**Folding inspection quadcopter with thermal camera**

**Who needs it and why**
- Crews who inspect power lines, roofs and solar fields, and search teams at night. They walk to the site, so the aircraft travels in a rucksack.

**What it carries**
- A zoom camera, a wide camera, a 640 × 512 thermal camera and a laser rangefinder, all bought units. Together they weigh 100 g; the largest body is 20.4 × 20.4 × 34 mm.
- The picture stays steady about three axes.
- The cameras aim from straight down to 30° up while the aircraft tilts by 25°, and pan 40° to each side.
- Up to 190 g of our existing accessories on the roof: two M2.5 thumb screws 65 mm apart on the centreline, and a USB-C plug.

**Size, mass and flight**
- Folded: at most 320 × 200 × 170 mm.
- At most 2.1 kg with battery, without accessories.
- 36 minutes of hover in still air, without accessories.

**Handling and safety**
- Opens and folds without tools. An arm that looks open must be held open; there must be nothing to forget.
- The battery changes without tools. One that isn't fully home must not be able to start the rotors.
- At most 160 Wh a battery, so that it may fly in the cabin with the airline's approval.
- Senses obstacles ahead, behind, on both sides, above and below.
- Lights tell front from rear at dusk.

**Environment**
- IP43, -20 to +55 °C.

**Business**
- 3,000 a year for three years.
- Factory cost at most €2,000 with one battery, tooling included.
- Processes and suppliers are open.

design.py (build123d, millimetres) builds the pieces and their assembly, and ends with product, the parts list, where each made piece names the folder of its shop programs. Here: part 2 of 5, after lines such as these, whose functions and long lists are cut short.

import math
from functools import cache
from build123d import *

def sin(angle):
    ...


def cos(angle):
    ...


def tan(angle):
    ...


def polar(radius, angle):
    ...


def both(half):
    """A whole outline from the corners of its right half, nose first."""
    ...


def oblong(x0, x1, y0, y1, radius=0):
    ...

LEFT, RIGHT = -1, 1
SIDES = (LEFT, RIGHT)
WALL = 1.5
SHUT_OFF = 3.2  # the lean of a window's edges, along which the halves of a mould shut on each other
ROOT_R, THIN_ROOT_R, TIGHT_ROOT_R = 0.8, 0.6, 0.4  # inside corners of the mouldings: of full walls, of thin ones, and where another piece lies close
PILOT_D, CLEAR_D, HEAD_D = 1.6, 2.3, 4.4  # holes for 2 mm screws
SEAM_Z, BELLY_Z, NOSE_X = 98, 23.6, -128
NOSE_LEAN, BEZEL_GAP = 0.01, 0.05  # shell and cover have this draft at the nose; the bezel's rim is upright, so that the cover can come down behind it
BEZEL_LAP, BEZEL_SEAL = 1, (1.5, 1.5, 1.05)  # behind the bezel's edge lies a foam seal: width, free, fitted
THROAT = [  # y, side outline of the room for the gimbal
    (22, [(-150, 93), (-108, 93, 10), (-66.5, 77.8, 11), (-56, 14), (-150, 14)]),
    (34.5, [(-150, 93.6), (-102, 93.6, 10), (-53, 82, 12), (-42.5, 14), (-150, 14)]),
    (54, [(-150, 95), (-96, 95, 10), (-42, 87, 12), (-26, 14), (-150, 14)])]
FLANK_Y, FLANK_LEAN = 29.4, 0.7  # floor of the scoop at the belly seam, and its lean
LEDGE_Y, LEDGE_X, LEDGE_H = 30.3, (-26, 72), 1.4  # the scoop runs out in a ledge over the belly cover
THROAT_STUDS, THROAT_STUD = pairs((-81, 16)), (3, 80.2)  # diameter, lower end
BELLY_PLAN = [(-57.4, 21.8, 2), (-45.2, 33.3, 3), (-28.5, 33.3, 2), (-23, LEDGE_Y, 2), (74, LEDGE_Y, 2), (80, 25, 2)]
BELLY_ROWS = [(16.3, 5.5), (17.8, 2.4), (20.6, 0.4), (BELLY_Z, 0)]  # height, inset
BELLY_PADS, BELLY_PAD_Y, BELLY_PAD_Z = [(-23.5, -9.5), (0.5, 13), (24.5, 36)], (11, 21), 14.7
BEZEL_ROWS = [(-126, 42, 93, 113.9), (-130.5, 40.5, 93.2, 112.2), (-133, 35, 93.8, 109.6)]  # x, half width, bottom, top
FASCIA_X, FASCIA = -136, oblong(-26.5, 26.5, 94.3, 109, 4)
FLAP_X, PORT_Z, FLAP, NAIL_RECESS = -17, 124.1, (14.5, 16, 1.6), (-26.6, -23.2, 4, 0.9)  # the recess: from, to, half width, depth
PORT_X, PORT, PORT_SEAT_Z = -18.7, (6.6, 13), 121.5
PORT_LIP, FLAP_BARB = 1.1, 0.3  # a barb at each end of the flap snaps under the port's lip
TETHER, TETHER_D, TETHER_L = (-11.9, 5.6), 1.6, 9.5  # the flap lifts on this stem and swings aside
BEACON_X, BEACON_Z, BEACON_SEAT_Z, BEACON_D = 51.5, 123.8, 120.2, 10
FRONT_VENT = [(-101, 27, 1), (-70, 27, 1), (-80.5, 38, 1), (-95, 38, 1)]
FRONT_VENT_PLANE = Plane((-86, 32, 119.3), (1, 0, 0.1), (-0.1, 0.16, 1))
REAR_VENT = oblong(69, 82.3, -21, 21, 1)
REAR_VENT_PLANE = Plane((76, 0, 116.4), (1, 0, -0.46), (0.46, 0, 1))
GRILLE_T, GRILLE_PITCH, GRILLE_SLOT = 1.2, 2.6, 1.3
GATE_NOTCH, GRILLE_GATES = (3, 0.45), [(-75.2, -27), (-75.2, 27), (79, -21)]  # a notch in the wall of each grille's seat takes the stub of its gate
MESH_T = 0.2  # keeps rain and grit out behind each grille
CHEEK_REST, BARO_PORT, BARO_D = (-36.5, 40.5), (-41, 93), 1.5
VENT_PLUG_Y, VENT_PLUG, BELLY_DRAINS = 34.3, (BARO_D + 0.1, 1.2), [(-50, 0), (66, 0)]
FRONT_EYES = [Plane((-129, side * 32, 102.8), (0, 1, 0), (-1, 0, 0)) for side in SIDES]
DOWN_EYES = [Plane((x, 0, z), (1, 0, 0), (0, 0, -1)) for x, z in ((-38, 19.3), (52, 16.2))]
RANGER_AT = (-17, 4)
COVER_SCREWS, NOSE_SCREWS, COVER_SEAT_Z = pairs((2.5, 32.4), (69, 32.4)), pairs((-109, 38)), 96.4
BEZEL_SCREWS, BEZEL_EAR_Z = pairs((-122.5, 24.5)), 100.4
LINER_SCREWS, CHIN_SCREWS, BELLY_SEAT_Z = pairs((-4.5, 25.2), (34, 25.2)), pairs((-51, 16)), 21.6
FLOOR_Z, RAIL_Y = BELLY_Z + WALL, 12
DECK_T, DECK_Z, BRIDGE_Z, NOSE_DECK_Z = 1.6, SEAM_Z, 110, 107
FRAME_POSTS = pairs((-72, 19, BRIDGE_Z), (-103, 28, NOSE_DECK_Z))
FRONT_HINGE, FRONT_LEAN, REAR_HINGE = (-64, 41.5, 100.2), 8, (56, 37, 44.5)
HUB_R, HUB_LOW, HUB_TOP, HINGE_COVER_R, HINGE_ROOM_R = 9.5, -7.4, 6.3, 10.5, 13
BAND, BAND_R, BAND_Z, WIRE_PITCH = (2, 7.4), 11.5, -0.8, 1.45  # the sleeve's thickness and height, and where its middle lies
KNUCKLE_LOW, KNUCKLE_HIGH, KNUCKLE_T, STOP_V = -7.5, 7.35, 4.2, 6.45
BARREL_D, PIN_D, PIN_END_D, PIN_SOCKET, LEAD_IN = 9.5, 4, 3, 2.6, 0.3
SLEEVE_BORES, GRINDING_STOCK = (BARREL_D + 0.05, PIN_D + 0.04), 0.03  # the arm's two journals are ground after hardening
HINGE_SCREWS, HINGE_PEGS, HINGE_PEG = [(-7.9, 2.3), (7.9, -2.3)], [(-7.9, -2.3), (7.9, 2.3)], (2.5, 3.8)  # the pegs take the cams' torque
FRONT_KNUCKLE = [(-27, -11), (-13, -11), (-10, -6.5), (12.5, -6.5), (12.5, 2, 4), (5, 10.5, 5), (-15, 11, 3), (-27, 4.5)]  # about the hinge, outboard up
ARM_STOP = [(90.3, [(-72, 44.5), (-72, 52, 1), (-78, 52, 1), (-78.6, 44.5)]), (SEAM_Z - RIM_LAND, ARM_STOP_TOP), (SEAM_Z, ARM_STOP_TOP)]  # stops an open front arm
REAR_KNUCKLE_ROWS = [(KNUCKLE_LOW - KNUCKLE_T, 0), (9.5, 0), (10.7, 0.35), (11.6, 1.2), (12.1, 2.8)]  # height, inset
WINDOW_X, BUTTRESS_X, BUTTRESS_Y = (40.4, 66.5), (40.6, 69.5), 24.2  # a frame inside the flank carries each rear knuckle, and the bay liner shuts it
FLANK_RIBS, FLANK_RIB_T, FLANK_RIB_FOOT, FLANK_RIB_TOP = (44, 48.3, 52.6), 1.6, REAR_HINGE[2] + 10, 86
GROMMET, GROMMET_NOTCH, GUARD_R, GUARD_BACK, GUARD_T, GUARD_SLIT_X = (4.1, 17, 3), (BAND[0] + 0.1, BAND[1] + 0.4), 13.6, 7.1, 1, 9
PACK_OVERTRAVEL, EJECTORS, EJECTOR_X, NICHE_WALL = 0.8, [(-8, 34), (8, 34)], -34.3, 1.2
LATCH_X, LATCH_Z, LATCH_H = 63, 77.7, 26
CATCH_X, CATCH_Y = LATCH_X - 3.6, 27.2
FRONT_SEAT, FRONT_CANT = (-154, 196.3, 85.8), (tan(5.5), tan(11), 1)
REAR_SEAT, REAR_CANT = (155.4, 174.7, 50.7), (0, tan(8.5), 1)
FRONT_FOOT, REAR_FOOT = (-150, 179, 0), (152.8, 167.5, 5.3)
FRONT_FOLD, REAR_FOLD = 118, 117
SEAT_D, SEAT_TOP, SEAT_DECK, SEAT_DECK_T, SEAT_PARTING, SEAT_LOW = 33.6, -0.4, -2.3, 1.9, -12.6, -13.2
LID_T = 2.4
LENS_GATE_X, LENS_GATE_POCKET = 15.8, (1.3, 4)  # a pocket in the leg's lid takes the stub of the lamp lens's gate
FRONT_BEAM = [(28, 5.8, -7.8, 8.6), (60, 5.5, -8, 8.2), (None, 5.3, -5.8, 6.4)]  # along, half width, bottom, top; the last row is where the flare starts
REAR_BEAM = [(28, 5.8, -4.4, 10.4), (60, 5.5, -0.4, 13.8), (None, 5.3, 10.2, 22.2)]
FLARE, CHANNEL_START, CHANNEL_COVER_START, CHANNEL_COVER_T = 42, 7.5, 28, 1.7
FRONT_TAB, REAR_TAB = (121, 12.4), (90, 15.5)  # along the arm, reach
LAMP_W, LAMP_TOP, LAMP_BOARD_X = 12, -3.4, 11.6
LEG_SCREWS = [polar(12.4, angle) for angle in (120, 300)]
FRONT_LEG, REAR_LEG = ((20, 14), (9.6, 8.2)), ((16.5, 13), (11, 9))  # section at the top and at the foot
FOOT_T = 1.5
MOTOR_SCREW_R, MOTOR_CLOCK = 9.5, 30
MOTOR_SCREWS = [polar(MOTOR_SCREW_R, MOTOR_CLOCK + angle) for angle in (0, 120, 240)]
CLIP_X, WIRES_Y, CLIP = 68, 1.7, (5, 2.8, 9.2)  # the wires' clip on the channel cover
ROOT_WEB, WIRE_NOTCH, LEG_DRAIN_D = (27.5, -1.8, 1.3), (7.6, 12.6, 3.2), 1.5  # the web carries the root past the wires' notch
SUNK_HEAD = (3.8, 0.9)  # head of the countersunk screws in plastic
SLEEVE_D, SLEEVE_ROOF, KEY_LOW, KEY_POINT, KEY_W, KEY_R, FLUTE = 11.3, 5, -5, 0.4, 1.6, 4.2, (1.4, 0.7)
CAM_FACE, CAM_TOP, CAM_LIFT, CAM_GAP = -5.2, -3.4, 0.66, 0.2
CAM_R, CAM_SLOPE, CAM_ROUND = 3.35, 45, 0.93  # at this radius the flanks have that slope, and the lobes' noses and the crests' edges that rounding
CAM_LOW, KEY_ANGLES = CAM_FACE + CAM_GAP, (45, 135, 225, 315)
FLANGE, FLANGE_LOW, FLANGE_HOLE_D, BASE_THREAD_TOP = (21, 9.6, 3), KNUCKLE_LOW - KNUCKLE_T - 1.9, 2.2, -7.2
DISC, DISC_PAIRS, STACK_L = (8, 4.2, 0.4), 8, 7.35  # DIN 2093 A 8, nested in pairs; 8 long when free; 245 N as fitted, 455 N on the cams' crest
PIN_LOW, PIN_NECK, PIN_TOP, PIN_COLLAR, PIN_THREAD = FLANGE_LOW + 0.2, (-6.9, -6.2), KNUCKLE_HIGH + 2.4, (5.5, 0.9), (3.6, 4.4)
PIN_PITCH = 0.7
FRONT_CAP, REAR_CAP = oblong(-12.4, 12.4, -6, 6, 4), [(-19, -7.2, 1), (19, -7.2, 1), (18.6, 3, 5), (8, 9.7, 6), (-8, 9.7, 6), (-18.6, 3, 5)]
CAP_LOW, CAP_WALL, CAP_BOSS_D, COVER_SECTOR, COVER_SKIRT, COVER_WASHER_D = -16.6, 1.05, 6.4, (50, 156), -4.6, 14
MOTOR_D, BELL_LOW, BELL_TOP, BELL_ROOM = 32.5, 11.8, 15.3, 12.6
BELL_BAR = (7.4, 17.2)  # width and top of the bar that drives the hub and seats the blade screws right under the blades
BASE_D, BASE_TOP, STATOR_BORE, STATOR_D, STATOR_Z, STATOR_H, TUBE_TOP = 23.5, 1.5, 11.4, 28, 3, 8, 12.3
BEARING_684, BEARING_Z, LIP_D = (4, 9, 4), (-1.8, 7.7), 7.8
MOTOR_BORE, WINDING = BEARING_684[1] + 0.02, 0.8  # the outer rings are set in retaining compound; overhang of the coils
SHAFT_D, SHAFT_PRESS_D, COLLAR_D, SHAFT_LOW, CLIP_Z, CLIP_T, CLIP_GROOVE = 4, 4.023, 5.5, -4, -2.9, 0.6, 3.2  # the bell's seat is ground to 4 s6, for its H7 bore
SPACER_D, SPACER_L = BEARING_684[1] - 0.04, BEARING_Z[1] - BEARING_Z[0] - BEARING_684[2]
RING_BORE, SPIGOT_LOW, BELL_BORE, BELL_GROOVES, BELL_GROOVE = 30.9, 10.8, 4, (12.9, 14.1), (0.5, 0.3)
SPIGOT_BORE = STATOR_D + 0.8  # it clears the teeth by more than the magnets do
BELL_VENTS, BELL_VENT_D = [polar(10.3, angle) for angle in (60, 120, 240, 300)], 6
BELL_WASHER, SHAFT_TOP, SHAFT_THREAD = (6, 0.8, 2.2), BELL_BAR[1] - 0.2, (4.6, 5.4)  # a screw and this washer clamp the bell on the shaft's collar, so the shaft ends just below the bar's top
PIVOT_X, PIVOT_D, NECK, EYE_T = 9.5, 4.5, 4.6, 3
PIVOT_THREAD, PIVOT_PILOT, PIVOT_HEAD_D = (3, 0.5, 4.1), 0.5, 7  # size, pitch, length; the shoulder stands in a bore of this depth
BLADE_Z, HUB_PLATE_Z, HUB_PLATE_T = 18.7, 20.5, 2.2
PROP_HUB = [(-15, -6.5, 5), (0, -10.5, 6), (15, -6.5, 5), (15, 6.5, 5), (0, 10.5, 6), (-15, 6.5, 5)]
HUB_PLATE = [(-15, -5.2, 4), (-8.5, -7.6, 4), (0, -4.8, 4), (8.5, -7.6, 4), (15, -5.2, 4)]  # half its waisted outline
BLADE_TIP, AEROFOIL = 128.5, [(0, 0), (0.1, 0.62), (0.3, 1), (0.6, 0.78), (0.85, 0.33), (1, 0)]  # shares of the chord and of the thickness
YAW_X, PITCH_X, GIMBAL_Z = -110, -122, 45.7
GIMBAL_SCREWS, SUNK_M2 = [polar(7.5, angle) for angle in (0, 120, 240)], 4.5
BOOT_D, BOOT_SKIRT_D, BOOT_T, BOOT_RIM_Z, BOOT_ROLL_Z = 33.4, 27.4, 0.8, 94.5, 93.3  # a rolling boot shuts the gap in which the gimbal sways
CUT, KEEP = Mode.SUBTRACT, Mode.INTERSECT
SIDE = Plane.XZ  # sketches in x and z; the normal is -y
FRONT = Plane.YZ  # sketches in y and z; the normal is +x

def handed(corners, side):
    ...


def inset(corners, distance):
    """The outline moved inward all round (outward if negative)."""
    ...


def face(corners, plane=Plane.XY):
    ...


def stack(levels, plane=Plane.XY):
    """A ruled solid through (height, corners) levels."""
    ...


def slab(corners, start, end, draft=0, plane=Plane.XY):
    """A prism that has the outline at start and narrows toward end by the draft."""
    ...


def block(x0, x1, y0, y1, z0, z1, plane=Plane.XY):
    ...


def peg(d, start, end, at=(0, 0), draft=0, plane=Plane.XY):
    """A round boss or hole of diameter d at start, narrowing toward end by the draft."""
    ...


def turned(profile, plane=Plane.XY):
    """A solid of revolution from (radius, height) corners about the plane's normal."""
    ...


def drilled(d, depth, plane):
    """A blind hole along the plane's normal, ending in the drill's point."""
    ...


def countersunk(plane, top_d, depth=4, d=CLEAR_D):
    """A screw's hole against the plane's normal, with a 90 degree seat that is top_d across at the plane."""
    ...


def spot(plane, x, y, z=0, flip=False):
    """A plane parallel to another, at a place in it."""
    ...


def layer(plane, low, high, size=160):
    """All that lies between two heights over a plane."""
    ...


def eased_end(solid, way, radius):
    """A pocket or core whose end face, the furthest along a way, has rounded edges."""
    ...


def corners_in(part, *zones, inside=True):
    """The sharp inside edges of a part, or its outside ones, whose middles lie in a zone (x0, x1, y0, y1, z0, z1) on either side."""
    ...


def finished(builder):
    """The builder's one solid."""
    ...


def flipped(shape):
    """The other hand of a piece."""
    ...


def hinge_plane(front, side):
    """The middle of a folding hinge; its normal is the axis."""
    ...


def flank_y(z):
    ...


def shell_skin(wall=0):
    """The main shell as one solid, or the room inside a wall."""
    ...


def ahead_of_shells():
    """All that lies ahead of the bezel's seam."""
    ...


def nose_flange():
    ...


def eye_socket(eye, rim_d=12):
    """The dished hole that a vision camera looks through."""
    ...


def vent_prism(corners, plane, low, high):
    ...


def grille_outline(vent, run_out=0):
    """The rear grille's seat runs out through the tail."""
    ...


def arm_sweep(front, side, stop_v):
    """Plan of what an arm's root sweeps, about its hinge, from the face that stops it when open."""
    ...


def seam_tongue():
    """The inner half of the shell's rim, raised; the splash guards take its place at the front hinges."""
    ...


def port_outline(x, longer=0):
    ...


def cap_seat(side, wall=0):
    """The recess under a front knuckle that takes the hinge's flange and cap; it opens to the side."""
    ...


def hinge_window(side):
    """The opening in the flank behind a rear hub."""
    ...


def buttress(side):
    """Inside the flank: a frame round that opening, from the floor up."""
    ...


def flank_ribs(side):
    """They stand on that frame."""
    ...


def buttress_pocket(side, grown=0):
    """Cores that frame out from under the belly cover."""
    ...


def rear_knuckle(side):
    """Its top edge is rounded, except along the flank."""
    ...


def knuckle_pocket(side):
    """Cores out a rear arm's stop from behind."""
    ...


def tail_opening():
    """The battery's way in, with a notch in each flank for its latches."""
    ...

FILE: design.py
@cache
def moulded_main_shell():
    with BuildPart() as room:
        add(shell_skin(WALL))
        fillet(corners_in(room.part, (-140, -80, 35, 50, 94, SEAM_Z), inside=False), ROOT_R)  # the nose's floor to its sides
        fillet(corners_in(room.part, (-35, 79, 31, 40, 30, SEAM_Z), inside=False), ROOT_R)  # behind the scoops' rims
        for side in SIDES:
            add(flank_ribs(side), mode=CUT)
            add(slab(oblong(CATCH_X, LATCH_X - PACK_OVERTRAVEL - 0.7, side * CATCH_Y, side * 32), LATCH_Z + 6, FLANK_RIB_FOOT, -0.5), mode=CUT)
        on_flank = (27.5, 29, FLANK_RIB_FOOT + 1, FLANK_RIB_TOP + 1)
        fillet(corners_in(room.part, (FLANK_RIBS[0] - 2, FLANK_RIBS[-1] + 2, *on_flank), inside=False), ROOT_R)
        fillet(corners_in(room.part, (CATCH_X - 1, LATCH_X, *on_flank), inside=False), TIGHT_ROOT_R)
        for side in SIDES:
            hinge = hinge_plane(True, side)
            add(slab(handed([(-16.5, -8, 4), (15.5, -8, 2), (15.5, 20, 2), (-16.5, 20, 2)], side), 0, -68, -1, Plane(hinge.origin)) & layer(hinge, -80, KNUCKLE_LOW), mode=CUT)
            add(slab(oblong(-28, 72, side * RAIL_Y - 0.6, side * RAIL_Y + 0.6), BELLY_Z, FLOOR_Z + 1.2), mode=CUT)
            add(buttress(side), mode=CUT)
        for x, y in COVER_SCREWS:
            add(slab(oblong(x - 3.8, x + 3.8, math.copysign(flank_y(SEAM_Z) - WALL + 0.1, y), math.copysign(40, y)), SEAM_Z + 1, 84, -0.6), mode=CUT)
        add([peg(4.6, BELLY_Z + 6.5, BELLY_Z, at, -1) for at in CHIN_SCREWS], mode=CUT)
        add(nose_flange(), mode=CUT)
        fillet(corners_in(room.part, (-78, -52, 28, 34, 70, 93), inside=False), THIN_ROOT_R)  # the walls under the front knuckles, on the throat
        fillet(corners_in(room.part, (BUTTRESS_X[1] - 1, BUTTRESS_X[1] + 1, 27.5, 29, 30, REAR_HINGE[2]), inside=False), ROOT_R)
        fillet(corners_in(room.part, (-70, 90, -1, 40, FLOOR_Z - 0.1, FLOOR_Z + 0.1), inside=False), THIN_ROOT_R)  # all that stands on the floor
        fillet(corners_in(room.part, *[(x - 5, x + 5, 29, 36, 84, SEAM_Z - 1) for x, _ in COVER_SCREWS], inside=False), TIGHT_ROOT_R)
    with BuildPart() as shell:
        add(shell_skin())
        fillet(corners_in(shell.part, (-25, 82, FLANK_Y, FLANK_Y + 1, BELLY_Z + 1, 93)), ROOT_R)  # round the scoops' floors
        add(room.part, mode=CUT)
        add(ahead_of_shells(), mode=CUT)
        add([peg(7.4, top, 74, (x, y), -0.7) - shell_throat() for x, y, top in FRAME_POSTS])
        fillet(corners_in(shell.part, *[(x - 5, x + 5, y - 5, y + 5, 74, SEAM_Z) for x, y, _ in FRAME_POSTS]), ROOT_R)
        for x, y, top in FRAME_POSTS:
            add(peg(HEAD_D + 0.1, top - WALL, 70, (x, y), -0.7), mode=CUT)
            add(peg(CLEAR_D, top - 3, top + 1, (x, y)), mode=CUT)
        add([peg(7, DECK_Z + DECK_T, 94.6, at, -1) for at in NOSE_SCREWS])
        add([peg(4.4, BEZEL_EAR_Z, 94, at, -1) for at in BEZEL_SCREWS])
        fillet(corners_in(shell.part, *[(x - 4, x + 4, y - 4, y + 4, 94, SEAM_Z) for x, y in NOSE_SCREWS + BEZEL_SCREWS]), THIN_ROOT_R)
        add([peg(THROAT_STUD[0], THROAT_STUD[1], 86, at, -4) & shell_throat() for at in THROAT_STUDS])
        collar = peg(BOOT_D + 2 * WALL, BOOT_RIM_Z - 0.02, 84, (YAW_X, 0), -1) - shell_throat() - ahead_of_shells()
        add(collar & layer(FRONT, YAW_X + 6, 0))  # its tall part, whose root is rounded
        fillet(corners_in(shell.part, (YAW_X + 7, YAW_X + 20, -1, 19, 86, BOOT_RIM_Z)), ROOT_R)
        add(collar & layer(FRONT, -160, YAW_X + 6))
        add([rear_knuckle(side) for side in SIDES])
        for (z, _), radius in ((REAR_KNUCKLE_ROWS[0], TIGHT_ROOT_R), (REAR_KNUCKLE_ROWS[-1], THIN_ROOT_R)):  # their roots on the flanks
            fillet(corners_in(shell.part, (*WINDOW_X, FLANK_Y, FLANK_Y + 1, REAR_HINGE[2] + z - 0.1, REAR_HINGE[2] + z + 0.1)), radius)
        for side in SIDES:
            front, rear = hinge_plane(True, side), hinge_plane(False, side)
            add(slab(handed(FRONT_KNUCKLE, side), KNUCKLE_LOW - KNUCKLE_T, KNUCKLE_LOW, plane=front) & slab(handed([(-79, 30), (-40, 30), (-40, 60), (-78, 60)], side), 80, 100))
            add(stack([(z, handed(corners, side)) for z, corners in ARM_STOP]))
            swing = slab(arm_sweep(True, side, STOP_V), -9, 9, plane=front).fuse(peg(2 * HINGE_ROOM_R + 2.2, -12, 4, draft=-1, plane=Plane(front.origin)))
            add(swing & layer(front, KNUCKLE_LOW, 9), mode=CUT)
            add(eased_end(cap_seat(side), front.z_dir, TIGHT_ROOT_R), mode=CUT)
            ledge = [(FLANK_Y - 0.6, BELLY_Z), (LEDGE_Y, BELLY_Z), (LEDGE_Y, BELLY_Z + 0.3), (FLANK_Y - 0.6, BELLY_Z + LEDGE_H + 0.7)]
            add(slab([(side * y, z) for y, z in ledge], *LEDGE_X, plane=FRONT))
            add(hinge_window(side), mode=CUT)
            add(slab(arm_sweep(False, side, STOP_V), KNUCKLE_LOW, KNUCKLE_HIGH, plane=rear), mode=CUT)
            add(slab(handed([(-30, -7.1), (10.5, -7.1), (10.7, 12), (-30, 12)], side), KNUCKLE_LOW, KNUCKLE_HIGH, plane=rear), mode=CUT)
            add([eased_end(knuckle_pocket(side), (-1, 0, 0), ROOT_R), eased_end(buttress_pocket(side), (0, 0, 1), THIN_ROOT_R)], mode=CUT)
            x, z = CHEEK_REST
            add(slab(oblong(x - 4.4, x + 4.4, z - 2.8, z + 2.8, 1.8), -side * 33, -side * 35.8, 12, SIDE))
            add(peg(BARO_D, -side * 32, -side * 38, BARO_PORT, plane=SIDE), mode=CUT)
        add(tail_opening(), mode=CUT)
        for x, y in COVER_SCREWS:
            add(slab(oblong(x - HEAD_D / 2, x + HEAD_D / 2, 88, COVER_SEAT_Z), -math.copysign(flank_y(COVER_SEAT_Z) + 0.05, y), -math.copysign(40, y), -1, SIDE), mode=CUT)
        add([peg(HEAD_D, COVER_SEAT_Z, 90, at) for at in NOSE_SCREWS], mode=CUT)
        add([peg(CLEAR_D, 95, 101, at) for at in COVER_SCREWS + NOSE_SCREWS], mode=CUT)
        add([peg(PILOT_D, BEZEL_EAR_Z, 94.8, at) for at in BEZEL_SCREWS], mode=CUT)
        add([peg(CLEAR_D, 22, FLOOR_Z + 0.1, at) for at in LINER_SCREWS], mode=CUT)
        add([peg(PILOT_D, 22, 32, at) for at in CHIN_SCREWS], mode=CUT)
        add(slab(oblong(-52, -36, -9, 9, 3), 22, 26), mode=CUT)  # leads of the belly sensors
        add(boot_seat(), mode=CUT)
        add(seam_tongue())
        fillet(corners_in(shell.part, (-50, -44, 31, 34.5, 30, 78)), THIN_ROOT_R)  # the throat's wall to the flanks
        fillet(corners_in(shell.part, (74, 78, 27.5, 29, 30, 60)), ROOT_R)  # the flanks to the tail
        fillet(corners_in(shell.part, (-128, -126, -1, 40, 94, 96)), TIGHT_ROOT_R)  # the nose's flange to its floor
    return finished(shell)


def boot_seat(grown=0):
    return peg(BOOT_D + grown, BOOT_RIM_Z + 0.1, 82, (YAW_X, 0), -1)


@cache
def shell_throat():
    """The room for the gimbal, grown to the middle of the wall: inner posts end on it."""
    rows = [(y - 0.3, inset(corners, -WALL / 2)) for y, corners in THROAT]
    return stack([(-y, corners) for y, corners in rows[::-1]] + rows, SIDE)


def belly_skin(wall=0):
    rows = [(z + wall * lift, step + wall * slant) for (z, step), lift, slant in zip(BELLY_ROWS, (1, 0.7, 0.3, 0.4), (0.25, 0.7, 1, 1))]
    return stack([(z, inset(both(BELLY_PLAN), step)) for z, step in rows])


def make_belly_cover():
    bottom = BELLY_ROWS[0][0]
    front, rear = DOWN_EYES
    with BuildPart() as room:
        add(belly_skin(WALL))
        add(peg(12.6, bottom + WALL + 0.1, rear.origin.Z, (rear.origin.X, 0)))
        add(peg(12, 0, 4, plane=front), mode=CUT)
        add([peg(7, BELLY_Z, bottom, at, -1) for at in LINER_SCREWS + CHIN_SCREWS], mode=CUT)
    with BuildPart() as belly:
        add(belly_skin())
        for x0, x1 in BELLY_PADS:
            add([slab(oblong(x0, x1, side * BELLY_PAD_Y[0], side * BELLY_PAD_Y[1], 2), bottom + 0.2, BELLY_PAD_Z, 25) for side in SIDES])
        add(slab(oblong(-47, -29, -11, 11, 4), bottom + 0.2, bottom - 0.6, 45))
        add(turned([(0, 12.6), (5.6, 12.6, 1), (8.4, bottom + 0.3), (0, bottom + 0.3)], Plane((rear.origin.X, 0, 0))))
        add(room.part, mode=CUT)
        add([eye_socket(eye, 10.4) for eye in DOWN_EYES], mode=CUT)
        add(Pos(*RANGER_AT) * slab(oblong(-2.6, 2.6, -5.1, 5.1, 1), 14, 19), mode=CUT)
        add([peg(1, 14, 19, at) for at in BELLY_DRAINS], mode=CUT)
        for at in LINER_SCREWS + CHIN_SCREWS:
            add(peg(HEAD_D, BELLY_SEAT_Z, 13, at, -1), mode=CUT)
            add(peg(CLEAR_D, 20, 25, at), mode=CUT)
    return finished(belly)


def bezel_outline(wide, low, high):
    half = [(wide - 0.6, low + 1, 2), (wide, high - 8, 3), (wide - 6.4, high - 1.7, 3), (11, high, 6)]
    return [(20, low, 6), *half, *[(-y, z, r) for y, z, r in half[::-1]], (-20, low, 6)]


def bezel_skin(wall=0):
    return stack([(x + wall * step, inset(bezel_outline(*row), wall * 1.05)) for (x, *row), step in zip(BEZEL_ROWS, (1, 0.4, 1))], FRONT)


def bezel_seal_plane():
    """The floor of the rebate in the bezel's rim; it leans as the cover's front edge does."""
    return Plane((NOSE_X - BEZEL_SEAL[2] - SEAM_Z * NOSE_LEAN, 0, 0), (0, 1, 0), (1, 0, -NOSE_LEAN))


def bezel_seal_outline(step=0):
    a, b = BEZEL_ROWS[:2]
    share = (NOSE_X - BEZEL_SEAL[2] - a[0]) / (b[0] - a[0])
    return inset(bezel_outline(*(u + (v - u) * share for u, v in zip(a[1:], b[1:]))), BEZEL_LAP + step)

def make_bezel_seal():
    wide, free, _ = BEZEL_SEAL
    with BuildPart() as seal:
        with BuildSketch():
            add(face(bezel_seal_outline(0.05)))
            add(face(bezel_seal_outline(wide)), mode=CUT)
        extrude(amount=free)
    return finished(seal)


def make_nose_bezel():
    with BuildPart() as bezel:
        add(moulded_nose_bezel())
        add([peg(CLEAR_D, 99, 104, at) for at in BEZEL_SCREWS], mode=CUT)
    return finished(bezel)


@cache
def moulded_nose_bezel():
    ears = [slab(oblong(y - 2.9, y + 2.9, BEZEL_EAR_Z - 0.12, BEZEL_EAR_Z + 1.72), FASCIA_X + 1, x + 2.8, 0.55, FRONT) for x, y in BEZEL_SCREWS]
    with BuildPart() as room:
        add(bezel_skin(WALL))
        add(eased_end(slab([(y, z, 2.8) for y, z, _ in inset(FASCIA, WALL + 1.2)], -131, FASCIA_X + WALL, 25, FRONT), (-1, 0, 0), ROOT_R))
        add([peg(12, 0, 6, draft=-2, plane=eye) for eye in FRONT_EYES] + ears, mode=CUT)
    with BuildPart() as bezel:
        add(bezel_skin())
        add(slab(FASCIA, -132, FASCIA_X, 32, FRONT))
        add([peg(13.6, 1, 4.8, draft=14, plane=eye) for eye in FRONT_EYES])
        add(room.part, mode=CUT)
        add(layer(FRONT, -160, NOSE_X - BEZEL_GAP), mode=KEEP)
        add(eased_end(slab(bezel_seal_outline(), 0, 2, -1, bezel_seal_plane()), (-1, 0, 0), TIGHT_ROOT_R), mode=CUT)
        add([eye_socket(eye, 10.4) for eye in FRONT_EYES], mode=CUT)
        add([ear & layer(FRONT, NOSE_X - 2, 0) for ear in ears])
    return finished(bezel)


def grille(corners, plane, slots):
    with BuildPart() as plate:
        add(vent_prism(inset(grille_outline(corners), 0.15), plane, -GRILLE_T, 0))
        add([slab(slot, 105, 128) & slab(inset(corners, 1.5), 105, 128) for slot in slots], mode=CUT)
    return finished(plate)


def make_right_grille():
    return grille(FRONT_VENT, FRONT_VENT_PLANE, [oblong(x, x + GRILLE_SLOT, 20, 45) for x in (-97 + k * GRILLE_PITCH for k in range(8))])


def make_left_grille():
    return flipped(make_right_grille())


def make_rear_grille():
    return grille(REAR_VENT, REAR_VENT_PLANE, [oblong(60, 90, k * GRILLE_PITCH - GRILLE_SLOT / 2, k * GRILLE_PITCH + GRILLE_SLOT / 2) for k in range(-7, 8)])


def vent_mesh(corners, plane):
    with BuildPart() as mesh:
        add(vent_prism(inset(corners, 1.25), plane, -GRILLE_T - MESH_T, -GRILLE_T))
    return finished(mesh)


def make_port_flap():
    port, stem, low = PORT_X - FLAP_X, TETHER_D / 2, -TETHER_L
    with BuildPart() as flap:
        with BuildSketch():
            RectangleRounded(FLAP[0], FLAP[1], 2)
        extrude(amount=FLAP[2], taper=5)
        fillet(flap.edges().group_by(Axis.Z)[-1], 0.5)
        add(stack([(z, port_outline(port, longer)) for z, longer in ((-2.2, -0.2), (-PORT_LIP - 0.25, FLAP_BARB), (-PORT_LIP, 0), (0, 0))]))
        add(slab(inset(port_outline(port), 0.9), -2.2, 0, 1), mode=CUT)
        add(turned([(0, 0), (stem, 0), (stem - 0.08, low + 1.8), (stem + 0.5, low + 1.5), (stem - 0.2, low), (0, low)], Plane((TETHER[0] - FLAP_X, TETHER[1], 0))))
    return finished(flap)


def guard_skin(wall):
    """Round the inboard side of a front hub, grown by a wall."""
    r, low, high = GUARD_R + wall, KNUCKLE_LOW + GUARD_T - wall, KNUCKLE_HIGH + 0.25 + wall
    return peg(2 * r, low, high).fuse(block(-r, 0, 0, 20, low, high), block(0, 17, -GUARD_BACK - wall, 20, low, high))


def make_right_splash_guard():
    """Shuts the body behind a front hinge; the arm's wires slide through its slit."""
    with BuildPart() as guard:
        add(guard_skin(GUARD_T))
        add(guard_skin(0), mode=CUT)
        add(slab([(-20, 3.1), (1.6, 3.1), (7.4, -0.2), (17, -GUARD_BACK), (17, -20), (-20, -20)], -10, 10), mode=KEEP)
        add(Pos(0, 0, -2 * GUARD_T) * guard_skin(0) & block(-20, 20, -GUARD_BACK, 20, -10, 0), mode=CUT)  # the knuckle is the floor here
        add(slab(oblong(-2.9, 2.9, -2.9, 10, 2.7), 0, 10), mode=CUT)  # the frame's boss
        wide, high = (size / 2 + 0.2 for size in BAND)
        add(slab(oblong(GUARD_SLIT_X - wide, GUARD_SLIT_X + wide, BAND_Z - high, BAND_Z + high, 0.9), 7, 16, plane=SIDE), mode=CUT)
    return finished(guard)


def make_left_splash_guard():
    return flipped(make_right_splash_guard())


def make_grommet():
    """Shuts the gap between flank and bay liner ahead of a rear hinge; the arm's wires slide through its notch."""
    wide, high, thick = GROMMET
    with BuildPart() as grommet:
        with BuildSketch():
            Rectangle(wide, high, align=(Align.MAX, Align.CENTER))
            RectangleRounded(2 * GROMMET_NOTCH[0], GROMMET_NOTCH[1], 0.6, mode=CUT)
        extrude(amount=thick)
    return finished(grommet)


def make_beacon_lens():
    high, r = 4.2, BEACON_D / 2
    with BuildPart() as lens:
        with BuildSketch(SIDE):
            with BuildLine():
                RadiusArc((r, 0.5), (0.6, high), -4.6)
                Polyline((0.6, high), (0, high), (0, high - WALL), (0.6, high - WALL))
                RadiusArc((0.6, high - WALL), (r - 2.7, 0.6), 2.6)
                Polyline((r - 2.7, 0.6), (r - 2.6, -1.5), (r - 1.6, -1.5), (r - 1.6, 0), (r, 0), (r, 0.5))
            make_face()
        revolve(axis=Axis.Z)
    return finished(lens)


# ---------------------------------------------------------------- arms
def arm_plane(front, side=RIGHT):
    """An open arm's own axes at its hinge: x toward the motor, z along the motor's shaft."""
    seat, cant = (FRONT_SEAT, FRONT_CANT) if front else (REAR_SEAT, REAR_CANT)
    origin, up = hinge_plane(front, side).origin, Vector(cant[0], side * cant[1], cant[2]).normalized()
    reach = Vector(seat[0], side * seat[1], seat[2]) - origin
    return Plane(origin, reach - up * reach.dot(up), up)


def seat_plane(front, side=RIGHT):
    seat, arm = FRONT_SEAT if front else REAR_SEAT, arm_plane(front, side)
    return Plane((seat[0], side * seat[1], seat[2]), arm.x_dir, arm.z_dir)


def arm_heading(front):
    """The open right arm's angle about its hinge."""
    way = hinge_plane(front, RIGHT).to_local_coords(seat_plane(front).origin)
    return math.degrees(math.atan2(way.Y, way.X))


def hub_plane(front, side=RIGHT):
    """The hinge's plane, with x along the open arm."""
    return hinge_plane(front, side).location * Rot(0, 0, side * arm_heading(front))


def within(plane, location):
    """A location as a plane in another plane's coordinates."""
    return Plane(plane.location.inverse() * location)


@cache
def arm_layout(front):
    """In the right arm's own axes: its hub, its seat, and its rows (along, half width, bottom, parting, top)."""
    arm = arm_plane(front)
    hub, seat = within(arm, hub_plane(front)), within(arm, seat_plane(front).location)
    length, high = seat.origin.X, seat.origin.Z
    (x0, w0, low0, top0), (x1, w1, _, top1), (_, w2, _, top2) = FRONT_BEAM if front else REAR_BEAM
    x2, end = length - FLARE, length - 22
    parting = lambda x: (high + SEAT_PARTING) * min(max((x - 10) / (end - 10), 0), 1)
    bottom = lambda x: low0 + (high + SEAT_LOW - low0) * min((x - x0) / (end - x0), 1)
    lean = -hub.z_dir.X / hub.z_dir.Z
    rows = [(0, 4, -3, 3), (7, 6.4, 7 * lean - 6.9, 7 * lean + 6.4), (21, 6.4, 21 * lean - 6.9, 21 * lean + 6.9), (x0, w0, low0, top0), (x1, w1, bottom(x1), top1),
            (x2, w2, bottom(x2), top2), (x2 + 10, w2 + 1.4, bottom(x2 + 10), top2 + 0.6), (end, 9.6, bottom(end), high - 1.8), (length - 6.5, 15.2, bottom(end), high - 1.2)]
    return hub, seat, [(x, wide, low, parting(x), top) for x, wide, low, top in rows]


def beam_section(wide, low, parting, top):
    up, down = (top - parting) * tan(2), (parting - low) * tan(2)
    edge = min(2.6, 0.4 * (top - parting))
    half = [(wide - down, low), (wide, parting), (wide - up, top - edge, 0.9), (wide - up - edge * 1.1, top, 1.1)]
    return half + [(-y, *rest) for y, *rest in half[::-1]]


def channel(front, wall=WALL):
    """The wire way under the beam."""
    _, seat, rows = arm_layout(front)
    levels = []
    for x, wide, low, parting, top in rows[1:]:
        inner = wide - wall - (0.7 if x < CHANNEL_COVER_START else 0.2)
        top = min(top - wall - (1.6 if x < CHANNEL_COVER_START else 0.1), seat.origin.Z + SEAT_DECK - SEAT_DECK_T - 0.2 + WALL - wall if x > rows[-4][0] else top)
        narrow = inner - (top - low) * tan(2)
        levels.append((max(x, CHANNEL_START + wall - WALL), [(inner + 0.1, low - 3), (narrow, top, 1.8), (-narrow, top, 1.8), (-inner - 0.1, low - 3)]))
    return stack(levels, FRONT)


def inward(front):
    """The side of the right arm that folds toward the body; the wires lie on it."""
    return -1 if front else 1


def root_web(front):
    end, far, near = ROOT_WEB
    return slab(handed([(CHANNEL_START - 2, far), (end, far + 0.4, 0.9), (end, near - 0.4, 0.9), (CHANNEL_START - 2, near)], inward(front)), 12, -14, 0.55)


def channel_screws(front):
    """Two screws of the channel cover, where they meet the beam's bottom; they clamp its bond while it cures."""
    rows = arm_layout(front)[2]
    a, b = rows[3], rows[-2]
    return [(x, y, a[2] + (b[2] - a[2]) * (x - a[0]) / (b[0] - a[0])) for x, y in ((a[0] + 9, -2.2 * inward(front)), (b[0] - 4, 0))]


def sleeve_place(front):
    """The hinge sleeve in the right arm's own axes."""
    return arm_plane(front).location.inverse() * cam_place(front, RIGHT)


def wire_notch(front):
    """Where the wires leave the channel for the hinge cover."""
    start, end, top = WIRE_NOTCH
    return slab([(start, -12), (end, -12), (end - 0.25, top, 1.7), (start + 0.25, top, 1.7)], -2 * inward(front), -11 * inward(front), plane=SIDE)


def arm_tab(front):
    """The rest on the side that folds toward the body: outline, bottom, top."""
    (x, reach), (a, b) = FRONT_TAB if front else REAR_TAB, arm_layout(front)[2][4:6]
    low = a[3] + (b[3] - a[3]) * (x - a[0]) / (b[0] - a[0]) + 1.7
    return handed([(x - 4.6, 4.4), (x + 4.6, 4.4), (x + 2.8, reach, 1.8), (x - 2.8, reach, 1.8)], inward(front)), low, low + 3


def lamp_half_width(z):
    return LAMP_W / 2 + ((SEAT_LOW + LAMP_TOP) / 2 - z) * tan(SHUT_OFF)


def lamp_window(seat):
    half = lamp_half_width(SEAT_LOW - 1) + 0.15
    return slab(oblong(13, 19, -half, half), SEAT_LOW - 1, LAMP_TOP + 0.1, SHUT_OFF, seat) - peg(SEAT_D - 2 * WALL - 0.8, SEAT_DECK - SEAT_DECK_T, 0, plane=seat)


@cache
def right_arm(front):
    hub, seat, rows = arm_layout(front)
    deck = SEAT_DECK - SEAT_DECK_T
    with BuildPart() as room:
        add(channel(front))
        add(root_web(front), mode=CUT)
        add(peg(SEAT_D - 2 * WALL, SEAT_LOW - 1, deck, draft=1.5, plane=seat))
        add([peg(4.4, SEAT_LOW, 0, at, -1, seat) for at in LEG_SCREWS], mode=CUT)
        add([slab(oblong(0, 5, -1.2, 1.2), SEAT_LOW + 0.3, 0, -1, Plane(seat.from_local_coords((*at, 0)), Vector(*at), seat.z_dir)) for at in LEG_SCREWS], mode=CUT)
        add([peg(3.9, z - 1, z + 25, (x, y), -0.7) for x, y, z in channel_screws(front)], mode=CUT)
    with BuildPart() as arm:
        Sphere(HUB_R, rotation=(0, 0, 0 if front else 10))
        add(stack([(x, beam_section(*row)) for x, *row in rows], FRONT))
        add([block(-12, 24, -12, 12, HUB_LOW - 6, HUB_LOW, hub), block(-12, 24, -12, 12, KNUCKLE_HIGH - 0.2, 14, hub), peg(2 * HINGE_ROOM_R + 0.4, HUB_TOP, 14, plane=hub)], mode=CUT)
        add([block(7.2, 27, way * STOP_V, way * 12, -9, 9, hub) for way in SIDES], mode=CUT)  # the faces that meet the stops
        add(turned([(0, SEAT_LOW), (SEAT_D / 2, SEAT_LOW), (SEAT_D / 2, SEAT_PARTING), (SEAT_D / 2 - 0.35, SEAT_TOP), (0, SEAT_TOP)], seat))
        add(slab(*arm_tab(front)))
        add(room.part, mode=CUT)
        add(peg(SEAT_D - 3.4, SEAT_DECK, 3, plane=seat), mode=CUT)
        add(sleeve_place(front) * sleeve_skin(0.2), mode=CUT)
        add(wire_notch(front), mode=CUT)
        add(lamp_window(seat), mode=CUT)
        add([peg(2.8, -6, 0, at, plane=seat) for at in MOTOR_SCREWS], mode=CUT)
        add(peg(10.5, -6, 0, plane=seat), mode=CUT)
        add(slab(oblong(-14.4, -12, -3.4, 3.4, 1), -6, 0, plane=seat), mode=CUT)  # phase wires
        add([peg(PILOT_D, SEAT_LOW - 1, SEAT_LOW + 6.5, at, plane=seat) for at in LEG_SCREWS], mode=CUT)
        add([peg(PILOT_D, z - 1, z + 6.5, (x, y)) for x, y, z in channel_screws(front)], mode=CUT)
    return finished(arm)


def make_front_right_arm():
    return right_arm(True)


def make_front_left_arm():
    return flipped(right_arm(True))


def make_rear_right_arm():
    return right_arm(False)


def make_rear_left_arm():
    return flipped(right_arm(False))


def leg_line(front):
    """In the right seat's axes: the middle of the leg under its lid, and the floor under its foot."""
    seat = seat_plane(front)
    foot = within(seat, Plane(FRONT_FOOT if front else REAR_FOOT, (seat.x_dir.X, seat.x_dir.Y, 0), (0, 0, 1)).location)
    return Vector(0, 0, SEAT_LOW - LID_T), foot


def leg_plane(front):
    top, foot = leg_line(front)
    up = (top - foot.origin).normalized()
    return Plane(top, Vector(1, 0, 0) - up * up.X, up)


def leg_taper(front, wall, start, end):
    (top, foot), length = FRONT_LEG if front else REAR_LEG, (leg_line(front)[0] - leg_line(front)[1].origin).length
    levels = []
    for depth in (start, length + end):
        along, across = (a + (b - a) * depth / length for a, b in zip(top, foot))
        half = [(-along / 2, across * 0.36, 1.6), (0.15 * along, across / 2, 2), (along / 2, across * 0.3, 1.6)]
        levels.append((-depth, inset(both(half), wall)))
    return stack(levels, leg_plane(front))


def leg_drain(front):
    """Just over the floor of the hollow, through the side that faces the body; its normal points into the leg."""
    top, foot = leg_line(front)
    leg, along = leg_plane(front), (FRONT_LEG if front else REAR_LEG)[1][0]
    return Plane(leg.from_local_coords((-along / 2 - 0.6, 0, FOOT_T + 2.4 + LEG_DRAIN_D / 2 + 0.1 - (top - foot.origin).length)), leg.y_dir, leg.x_dir)


def lens_gate_pocket():
    """Its walls lean further than the leg does."""
    long, wide = (size / 2 for size in LENS_GATE_POCKET)
    return slab(oblong(LENS_GATE_X - long, LENS_GATE_X + long, -wide, wide, 0.5), SEAT_LOW, SEAT_LOW - GATE_NOTCH[1], 12)


@cache
def right_leg(front, holes=True):
    _, foot = leg_line(front)
    with BuildPart() as leg:
        add(leg_taper(front, 0, -4, 2) & layer(Plane.XY, -120, SEAT_LOW - 1) & layer(foot, FOOT_T, 120))
        with BuildSketch(SIDE):
            add(face([(0, SEAT_LOW), (SEAT_D / 2, SEAT_LOW), (SEAT_D / 2 - 0.6, SEAT_LOW - LID_T, 1.1), (0, SEAT_LOW - LID_T)]))
        revolve(axis=Axis.Z)
        add(leg_taper(front, WALL, -6, -FOOT_T - 2.4), mode=CUT)
        add(lens_gate_pocket(), mode=CUT)
        if holes:
            add([countersunk(spot(Plane.XY, x, y, SEAT_LOW - LID_T, True), SUNK_HEAD[0]) for x, y in LEG_SCREWS], mode=CUT)
            add(peg(LEG_DRAIN_D, -1, 4, plane=leg_drain(front)), mode=CUT)
    return finished(leg)


def make_front_right_leg():
    return right_leg(True)


def make_front_left_leg():
    return flipped(right_leg(True))


def make_rear_right_leg():
    return right_leg(False)


def make_rear_left_leg():
    return flipped(right_leg(False))


def cover_screw_seats(front):
    return [spot(Plane.XY, x, y, z - CHANNEL_COVER_T + 0.3, True) for x, y, z in channel_screws(front)]


@cache
def right_channel_cover(front):
    _, seat, rows = arm_layout(front)
    levels = []
    for x, wide, low, parting, _ in rows[3:]:
        wide -= (parting - low) * tan(2)
        levels.append((x, [(wide, low), (-wide, low), (0.4 - wide, low - CHANNEL_COVER_T, 0.7), (wide - 0.4, low - CHANNEL_COVER_T, 0.7)]))
    with BuildPart() as cover:
        add(stack(levels, FRONT))
        add(peg(SEAT_D + 0.3, -30, 0, plane=seat), mode=CUT)
        add(block(seat.origin.X - 11.5, 220, -30, 30, -30, 30), mode=CUT)
        if not front:
            x, _, low, _, _ = rows[5]
            add(slab(oblong(x - 10, x - 1, -3, 3, 2), low - CHANNEL_COVER_T + 0.2, low - CHANNEL_COVER_T - 2.3, 10))  # rest pad
        add([countersunk(place, SUNK_HEAD[0]) for place in cover_screw_seats(front)], mode=CUT)
    return finished(cover)


def make_front_right_channel_cover():
    return right_channel_cover(True)


def make_front_left_channel_cover():
    return flipped(right_channel_cover(True))


def make_rear_right_channel_cover():
    return right_channel_cover(False)


def make_rear_left_channel_cover():
    return flipped(right_channel_cover(False))


def clip_plane(front):
    """On the channel cover's inner face."""
    (x0, _, low0, *_), (x1, _, low1, *_) = arm_layout(front)[2][4:6]
    slope = (low1 - low0) / (x1 - x0)
    return Plane((CLIP_X, inward(front) * WIRES_Y, low0 + slope * (CLIP_X - x0)), (1, 0, slope), (-slope, 0, 1))


def make_cable_clip():
    length, wide, high = CLIP
    with BuildPart() as clip:
        with BuildSketch(FRONT):
            Rectangle(wide, high, align=(Align.CENTER, Align.MIN))
            with Locations((0, 0.7)):
                Rectangle(wide - 1.2, high, align=(Align.CENTER, Align.MIN), mode=CUT)
        extrude(amount=length / 2, both=True)
    return finished(clip)


def make_lamp_lens():
    low, r = SEAT_LOW + 0.05, SEAT_D / 2
    with BuildPart() as lens:
        add(slab([(way * lamp_half_width(z), z, 1) for way, z in ((-1, low), (1, low), (1, LAMP_TOP), (-1, LAMP_TOP))], 14, r + 1, 1, FRONT))
        add(turned([(r - 1.3, low - 1), (r + 0.15, low - 1), (r - 0.15, 0), (r - 1.6, 0)]), mode=KEEP)
        for way in SIDES:
            add(slab(oblong(way * (LAMP_W / 2 - 1.4), way * (LAMP_W / 2 - 0.2), low + 1.2, LAMP_TOP - 2.2), 15.2, LAMP_BOARD_X, 1, FRONT))
    return finished(lens)


# ---------------------------------------------------------------- folding hinge
def cam_place(front, side):
    """At both rests the sliding cam stands on a flank of the fixed one, clear of the valley's floor, so it presses the arm onto its stop."""
    return hinge_plane(front, side).location * Rot(0, 0, -side * inward(front) * FRONT_FOLD / 2)


def spokes(radius, wide, start, end, draft=0):
    """Four bars that reach outward from a radius."""
    return [Rot(0, 0, angle) * slab(oblong(radius, SLEEVE_D, -wide / 2, wide / 2), start, end, draft) for angle in KEY_ANGLES]


def sleeve_skin(over=0):
    """Its flutes key it into the arm."""
    wide, deep = FLUTE
    skin = peg(SLEEVE_D, HUB_LOW - over, KEY_LOW + 1).fuse(peg(SLEEVE_D, KEY_LOW + 1, HUB_TOP + over, draft=0.6))
    return skin.cut(*spokes(SLEEVE_D / 2 - deep, wide, KEY_LOW + 1.5, HUB_TOP + 1, -0.6))


def hinge_sleeve(stock):
    low, high = SLEEVE_BORES
    with BuildPart() as room:
        add([peg(low - 2 * stock, HUB_LOW, KEY_LOW), peg(low - 2 * GRINDING_STOCK, KEY_LOW, SLEEVE_ROOF, draft=0.55)])
        add(peg(low + 2 * LEAD_IN, HUB_LOW, HUB_LOW + LEAD_IN + stock, draft=45))
        add(spokes(KEY_R, KEY_W, KEY_LOW + KEY_POINT, SLEEVE_ROOF + 1, -0.55) + spokes(KEY_R, KEY_W, KEY_LOW + KEY_POINT, KEY_LOW, 45), mode=CUT)  # pointed keys find the cam's slots
    with BuildPart() as sleeve:
        add(sleeve_skin())
        add(room.part, mode=CUT)
        Hole(high / 2 - stock)
    return finished(sleeve)


def make_hinge_sleeve():
    return hinge_sleeve(0)


def cam_teeth(flat, plane):
    """Two radial teeth that stand on a plane, along its y: a top that is flat for so many mm to each side, a rounding, and straight flanks.
    Every line of their faces points at the axis, so they bear along their whole width."""
    high, root = CAM_LIFT + CAM_GAP, -0.1
    bend = [(flat + CAM_ROUND * sin(CAM_SLOPE * k / 6), high - CAM_ROUND * (1 - cos(CAM_SLOPE * k / 6))) for k in range(7)]
    start, top = bend[-1]
    flank = [(start + (top - root) * k / 6 / tan(CAM_SLOPE), top - (top - root) * k / 6) for k in range(7)]
    sections = []
    for y in (0.9, BARREL_D / 2 + 0.3):
        curves = [Edge.make_spline([(way * y * math.tan(along / CAM_R), y, z) for along, z in row], parameters=list(range(7))) for way in SIDES for row in (bend, flank)]
        closing = [Edge.make_line(curves[1] @ 1, curves[3] @ 1)] + ([Edge.make_line(curves[0] @ 0, curves[2] @ 0)] if flat else [])
        sections.append(Wire(curves + closing))
    tooth = Solid.make_loft(sections, ruled=True)
    return [plane.location * Rot(0, 0, angle) * tooth for angle in (0, 180)]


def crest_flat():
    """Half the width of a crest, such that a lobe has sunk by the whole lift at each rest."""
    return math.radians(FRONT_FOLD / 2) * CAM_R - (2 * CAM_ROUND - (2 * CAM_ROUND - CAM_LIFT) * cos(CAM_SLOPE)) / sin(CAM_SLOPE)


def make_hinge_cam():
    d = BARREL_D - 0.2
    with BuildPart() as cam:
        add(cam_teeth(0, spot(Plane.XY, 0, 0, CAM_LOW, True)))
        add(block(-d, d, -d, d, CAM_LOW, CAM_TOP))
        add(turned([(0, CAM_LOW - 2), (d / 2, CAM_LOW - 2), (d / 2, CAM_TOP - LEAD_IN), (d / 2 - LEAD_IN, CAM_TOP), (0, CAM_TOP)]), mode=KEEP)
        add(spokes(KEY_R - 0.1, KEY_W + 0.1, CAM_LOW - 2, CAM_TOP + 1), mode=CUT)
        Hole(PIN_D / 2 + 0.05)
    return finished(cam)


def hinge_base(bore, stock):
    r, moulded, seat, (peg_d, peg_l) = BARREL_D / 2 + stock, BARREL_D / 2 + GRINDING_STOCK, KNUCKLE_LOW - KNUCKLE_T, HINGE_PEG
    valley = CAM_FACE - CAM_LIFT - CAM_GAP
    with BuildPart() as crests:
        add(block(-BARREL_D, BARREL_D, -BARREL_D, BARREL_D, KNUCKLE_LOW - 1, valley))
        add(cam_teeth(crest_flat(), Plane.XY.offset(valley)))
        add(turned([(0, KNUCKLE_LOW), (r, KNUCKLE_LOW), (r, CAM_FACE - LEAD_IN / 2 - stock), (BARREL_D / 2 - LEAD_IN, CAM_FACE + LEAD_IN / 2), (0, CAM_FACE + LEAD_IN / 2)]), mode=KEEP)
    with BuildPart() as base:
        with BuildSketch(Plane.XY.offset(FLANGE_LOW)):
            RectangleRounded(*FLANGE)
            with Locations(*HINGE_SCREWS):
                Circle(FLANGE_HOLE_D / 2, mode=CUT)
        extrude(amount=seat - FLANGE_LOW)
        add([peg(2 * moulded, seat, KNUCKLE_LOW), crests.part])
        for x, y in HINGE_PEGS:
            add(turned([(0, 0), (peg_d / 2, 0), (peg_d / 2, peg_l - LEAD_IN), (peg_d / 2 - LEAD_IN, peg_l), (0, peg_l)], Plane((x, y, seat))))
        add(peg(PIN_D + 0.1, BASE_THREAD_TOP, CAM_FACE + 1), mode=CUT)
        Hole(bore / 2)
    return finished(base)


def make_hinge_base():
    return hinge_base(PIN_D, 0)


def pin_profile(stock=0, thread_d=PIN_D):
    r, neck, end, collar = PIN_D / 2 + stock, PIN_D / 2 - 0.325 * PIN_PITCH, PIN_END_D / 2, PIN_COLLAR[0] / 2 / cos(30)
    seat = CAM_TOP + STACK_L
    return [(0, PIN_LOW), (thread_d / 2, PIN_LOW), (thread_d / 2, PIN_NECK[0]), (neck, PIN_NECK[0]), (neck, PIN_NECK[1]), (r, PIN_NECK[1]), (r, seat), (collar, seat), (collar, seat + PIN_COLLAR[1]),
            (r, seat + PIN_COLLAR[1]), (r, KNUCKLE_HIGH - 0.6), (end, KNUCKLE_HIGH - 0.1), (end, PIN_TOP - 0.3), (end - 0.3, PIN_TOP), (0, PIN_TOP)]


def make_hinge_pin():
    """It is screwed into the base by its hexagon until the cams have their torque, and stays there by thread lock.
    The cartridge leaves the bench with its cam on the crest, and goes in with the arm half folded."""
    with BuildPart() as pin:
        with BuildSketch(SIDE):
            Polygon(*pin_profile(), align=None)
        revolve(axis=Axis.Z)
        with BuildSketch():
            RegularPolygon(PIN_COLLAR[0] / 2 - 0.01, 6, major_radius=False)
        extrude(amount=20, both=True, mode=KEEP)
        add([peg(2, PIN_LOW, PIN_LOW + PIN_THREAD[0]), drilled(1.6, PIN_THREAD[1], Plane.XY.offset(PIN_LOW))], mode=CUT)
    return finished(pin)


def make_hinge_spring():
    """The stack of disc springs as fitted; the pairs face each other, and the outer ones bear on the cam and on the pin's collar with their bores."""
    outer, inner, thick, step = DISC[0] / 2, DISC[1] / 2, 2 * DISC[2], STACK_L / DISC_PAIRS
    gape, land = step - thick, 0.25
    rim = [corner for k in range(0, DISC_PAIRS + 1, 2) for corner in ((outer, k * step - gape), (inner + land, k * step), (outer, k * step + gape))][1:-1]
    bore = [corner for k in range(1, DISC_PAIRS, 2) for corner in ((inner, k * step - gape), (outer - land, k * step), (inner, k * step + gape))]
    return revolved([(inner, 0), *rim, (inner, STACK_L), *bore[::-1]])


def cover_sector():
    """The share of the hub that its cover's skirt goes round."""
    half = (COVER_SECTOR[1] - COVER_SECTOR[0]) / 2 - 1
    return slab([(0, 0), polar(40, -half), (60, 0), polar(40, half)], COVER_SKIRT, KNUCKLE_HIGH - 0.05, SHUT_OFF)


def make_hinge_cover():
    """The smooth track on which the wires lie round the hub, and the arm's thrust washer."""
    r, top, span = HINGE_COVER_R, KNUCKLE_HIGH - 0.05, COVER_SECTOR[1] - COVER_SECTOR[0]
    with BuildPart() as cover:
        with BuildSketch(Plane(x_dir=(*polar(1, -span / 2), 0), origin=(0, 0, 0), z_dir=(sin(-span / 2), -cos(-span / 2), 0))):
            add(face([(3, HUB_TOP), (HUB_R - 0.03, HUB_TOP), (HUB_R + 0.09, COVER_SKIRT), (r, COVER_SKIRT), (r - 0.12, top, 0.8), (3, top)]))
        revolve(axis=Axis.Z, revolution_arc=span)
        add(cover_sector(), mode=KEEP)
        add(peg(COVER_WASHER_D, HUB_TOP, top))
        Hole(PIN_D / 2 + 0.1)
    return finished(cover)


def hinge_cap(corners):
    rim = KNUCKLE_LOW - KNUCKLE_T
    with BuildPart() as cap:
        add(stack([(CAP_LOW, inset(corners, 0.9)), (CAP_LOW + 0.8, inset(corners, 0.15)), (rim, corners)]))
        add(slab([(x, y, max(reach, 1)) for x, y, reach in inset(corners, CAP_WALL)], rim, CAP_LOW + CAP_WALL, 1), mode=CUT)
        add(peg(CAP_BOSS_D, FLANGE_LOW, CAP_LOW + 0.5, draft=-1))
        fillet(cap.faces().filter_by(Plane.XY).sort_by(Axis.Z)[1].edges(), THIN_ROOT_R)
        add(countersunk(spot(Plane.XY, 0, 0, CAP_LOW, True), SUNK_M2), mode=CUT)
    return finished(cap)


def make_front_hinge_cap():
    return hinge_cap(FRONT_CAP)


def make_rear_hinge_cap():
    return hinge_cap(REAR_CAP)


# ---------------------------------------------------------------- rotor motor
def revolved(profile):
    with BuildPart() as part:
        with BuildSketch(SIDE):
            Polygon(*profile, align=None)
        revolve(axis=Axis.Z)
    return finished(part)

def make_motor_base():
    seat, lip = MOTOR_BORE / 2, BEARING_Z[1] + BEARING_684[2]
    with BuildPart() as base:
        add(revolved([(seat + 0.3, SEAT_DECK), (BASE_D / 2, SEAT_DECK), (BASE_D / 2, BASE_TOP), (STATOR_BORE / 2 + 1, BASE_TOP), (STATOR_BORE / 2 + 1, STATOR_Z),
                      (STATOR_BORE / 2 - 0.02, STATOR_Z), (STATOR_BORE / 2 - 0.02, TUBE_TOP - 0.3), (STATOR_BORE / 2 - 0.32, TUBE_TOP), (LIP_D / 2, TUBE_TOP), (LIP_D / 2, lip), (seat, lip), (seat, SEAT_DECK + 0.3)]))
        with PolarLocations(MOTOR_SCREW_R, 3):
            Hole(2.5 / 2)
    return finished(base)


def make_bearing_spacer():
    return disc(SPACER_D, SPACER_L, LIP_D)


def make_stator():
    """Twelve wound teeth."""
    with BuildPart() as stator:
        with BuildSketch(Plane.XY.offset(STATOR_Z)):
            Circle(STATOR_D / 2)
            Circle(STATOR_D / 2 - 1, mode=CUT)
            with PolarLocations(STATOR_D / 2, 12, 15):
                Rectangle(4, 1.5, mode=CUT)
            with PolarLocations(10, 12):
                Rectangle(7, 2)
            Circle(7.3)
            Circle(STATOR_BORE / 2, mode=CUT)
        extrude(amount=STATOR_H)
        with PolarLocations(0, 12):
            add(slab(oblong(-1.85, 1.85, STATOR_Z - WINDING, STATOR_Z + STATOR_H + WINDING, 1.2), 7.7, 12.4, plane=FRONT))
    return finished(stator)


def make_magnet_ring():
    """Steel ring with fourteen magnets."""
    with BuildPart() as ring:
        add(revolved([(RING_BORE / 2, 0), (MOTOR_D / 2, 0), (MOTOR_D / 2, BELL_LOW), (RING_BORE / 2, BELL_LOW)]))
        with PolarLocations(0, 14):
            add(block(STATOR_D / 2 + 0.25, RING_BORE / 2 + 0.2, -2.4, 2.4, STATOR_Z - 0.4, SPIGOT_LOW - 0.2))
    return finished(ring)


def make_motor_bell():
    r, spigot, top = MOTOR_D / 2, RING_BORE / 2 - 0.02, BELL_BAR[1]
    half, floor = BELL_GROOVE[0] / 2, r - BELL_GROOVE[1]
    grooves = [corner for z in BELL_GROOVES for corner in ((r, z - half), (floor, z - half), (floor, z + half), (r, z + half))]
    with BuildPart() as bell:
        add(revolved([(0, BELL_ROOM), (SPIGOT_BORE / 2, BELL_ROOM), (SPIGOT_BORE / 2, SPIGOT_LOW), (spigot - 0.3, SPIGOT_LOW), (spigot, SPIGOT_LOW + 0.3), (spigot, BELL_LOW), (r, BELL_LOW), *grooves,
                      (r, BELL_TOP - 0.4), (r - 0.4, BELL_TOP), (0, BELL_TOP)]))
        with BuildSketch(Plane.XY.offset(BELL_TOP)):
            SlotCenterToCenter(2 * PIVOT_X, BELL_BAR[0])
        extrude(amount=top - BELL_TOP)
        with Locations(*BELL_VENTS):
            Hole(BELL_VENT_D / 2)
        Hole(BELL_BORE / 2)
        with Locations((0, 0, top)):
            with GridLocations(2 * PIVOT_X, 0, 2, 1):
                CounterBoreHole(PIVOT_THREAD[0] / 2, PIVOT_D / 2, PIVOT_PILOT)
    return finished(bell)


def shaft_profile(stock=0):
    r, press, shoulder, top = SHAFT_D / 2 + stock, SHAFT_PRESS_D / 2 + stock, BEARING_Z[1] + BEARING_684[2], SHAFT_TOP
    return [(0, SHAFT_LOW), (r - 0.3, SHAFT_LOW), (r, SHAFT_LOW + 0.3), (r, CLIP_Z), (CLIP_GROOVE / 2, CLIP_Z), (CLIP_GROOVE / 2, CLIP_Z + CLIP_T + 0.05), (r, CLIP_Z + CLIP_T + 0.05),
            (r, shoulder), (COLLAR_D / 2, shoulder), (COLLAR_D / 2, BELL_ROOM), (press, BELL_ROOM), (press, top - 0.3), (press - 0.3, top), (0, top)]


def make_motor_shaft():
    with BuildPart() as shaft:
        add(revolved(shaft_profile()))
        add([peg(2, SHAFT_TOP, SHAFT_TOP - SHAFT_THREAD[0]), drilled(1.6, SHAFT_THREAD[1], spot(Plane.XY, 0, 0, SHAFT_TOP, True))], mode=CUT)
    return finished(shaft)


# ---------------------------------------------------------------- propeller
def make_propeller_hub():
    plate = BLADE_Z - EYE_T / 2
    with BuildPart() as hub:
        extrude(face(PROP_HUB, Plane.XY.offset(BELL_TOP)), plate - BELL_TOP, dir=(0, 0, 1))
        with BuildSketch(Plane.XY.offset(plate)):
            with GridLocations(0, 11.6, 1, 2):
                RectangleRounded(2 * (PIVOT_X - NECK) - 0.06, 2.4, 0.6)  # stops of the folded blades
        extrude(amount=HUB_PLATE_Z - plate, taper=0.6)
        with BuildSketch(Plane.XY.offset(BELL_TOP)):
            SlotCenterToCenter(2 * PIVOT_X, BELL_BAR[0] + 0.24)
        extrude(amount=plate - BELL_TOP, mode=CUT)
    return finished(hub)


def make_hub_plate():
    top = HUB_PLATE_Z + HUB_PLATE_T
    with BuildPart() as plate:
        add(stack([(HUB_PLATE_Z, both(HUB_PLATE)), (top - 0.6, inset(both(HUB_PLATE), 0.1)), (top, inset(both(HUB_PLATE), 0.6))]))
        with Locations((0, 0, top)):
            Hole(1.3)
            with GridLocations(2 * PIVOT_X, 0, 2, 1):
                CounterBoreHole(PIVOT_D / 2 + 0.08, PIVOT_HEAD_D / 2 + 0.2, 1)
    return finished(plate)


def blade_line(lead, trail, angle, thick, edge):
    """The cambered middle of a section: y, z, thickness. The blade turns toward +y."""
    for share, body in AEROFOIL:
        y = lead + (trail - lead) * share
        yield y, y * tan(angle) + (lead - trail) * tan(min(angle, 10)) * share * (1 - share), edge + (thick - edge) * body


def blade_section(x, *row):
    top, bottom = (Edge.make_spline([(x, y, z + way * thick / 2) for y, z, thick in blade_line(*row)], parameters=[share for share, _ in AEROFOIL]) for way in (1, -1))
    return Wire([top, Edge.make_line(top @ 1, bottom @ 1), bottom, Edge.make_line(bottom @ 0, top @ 0)])
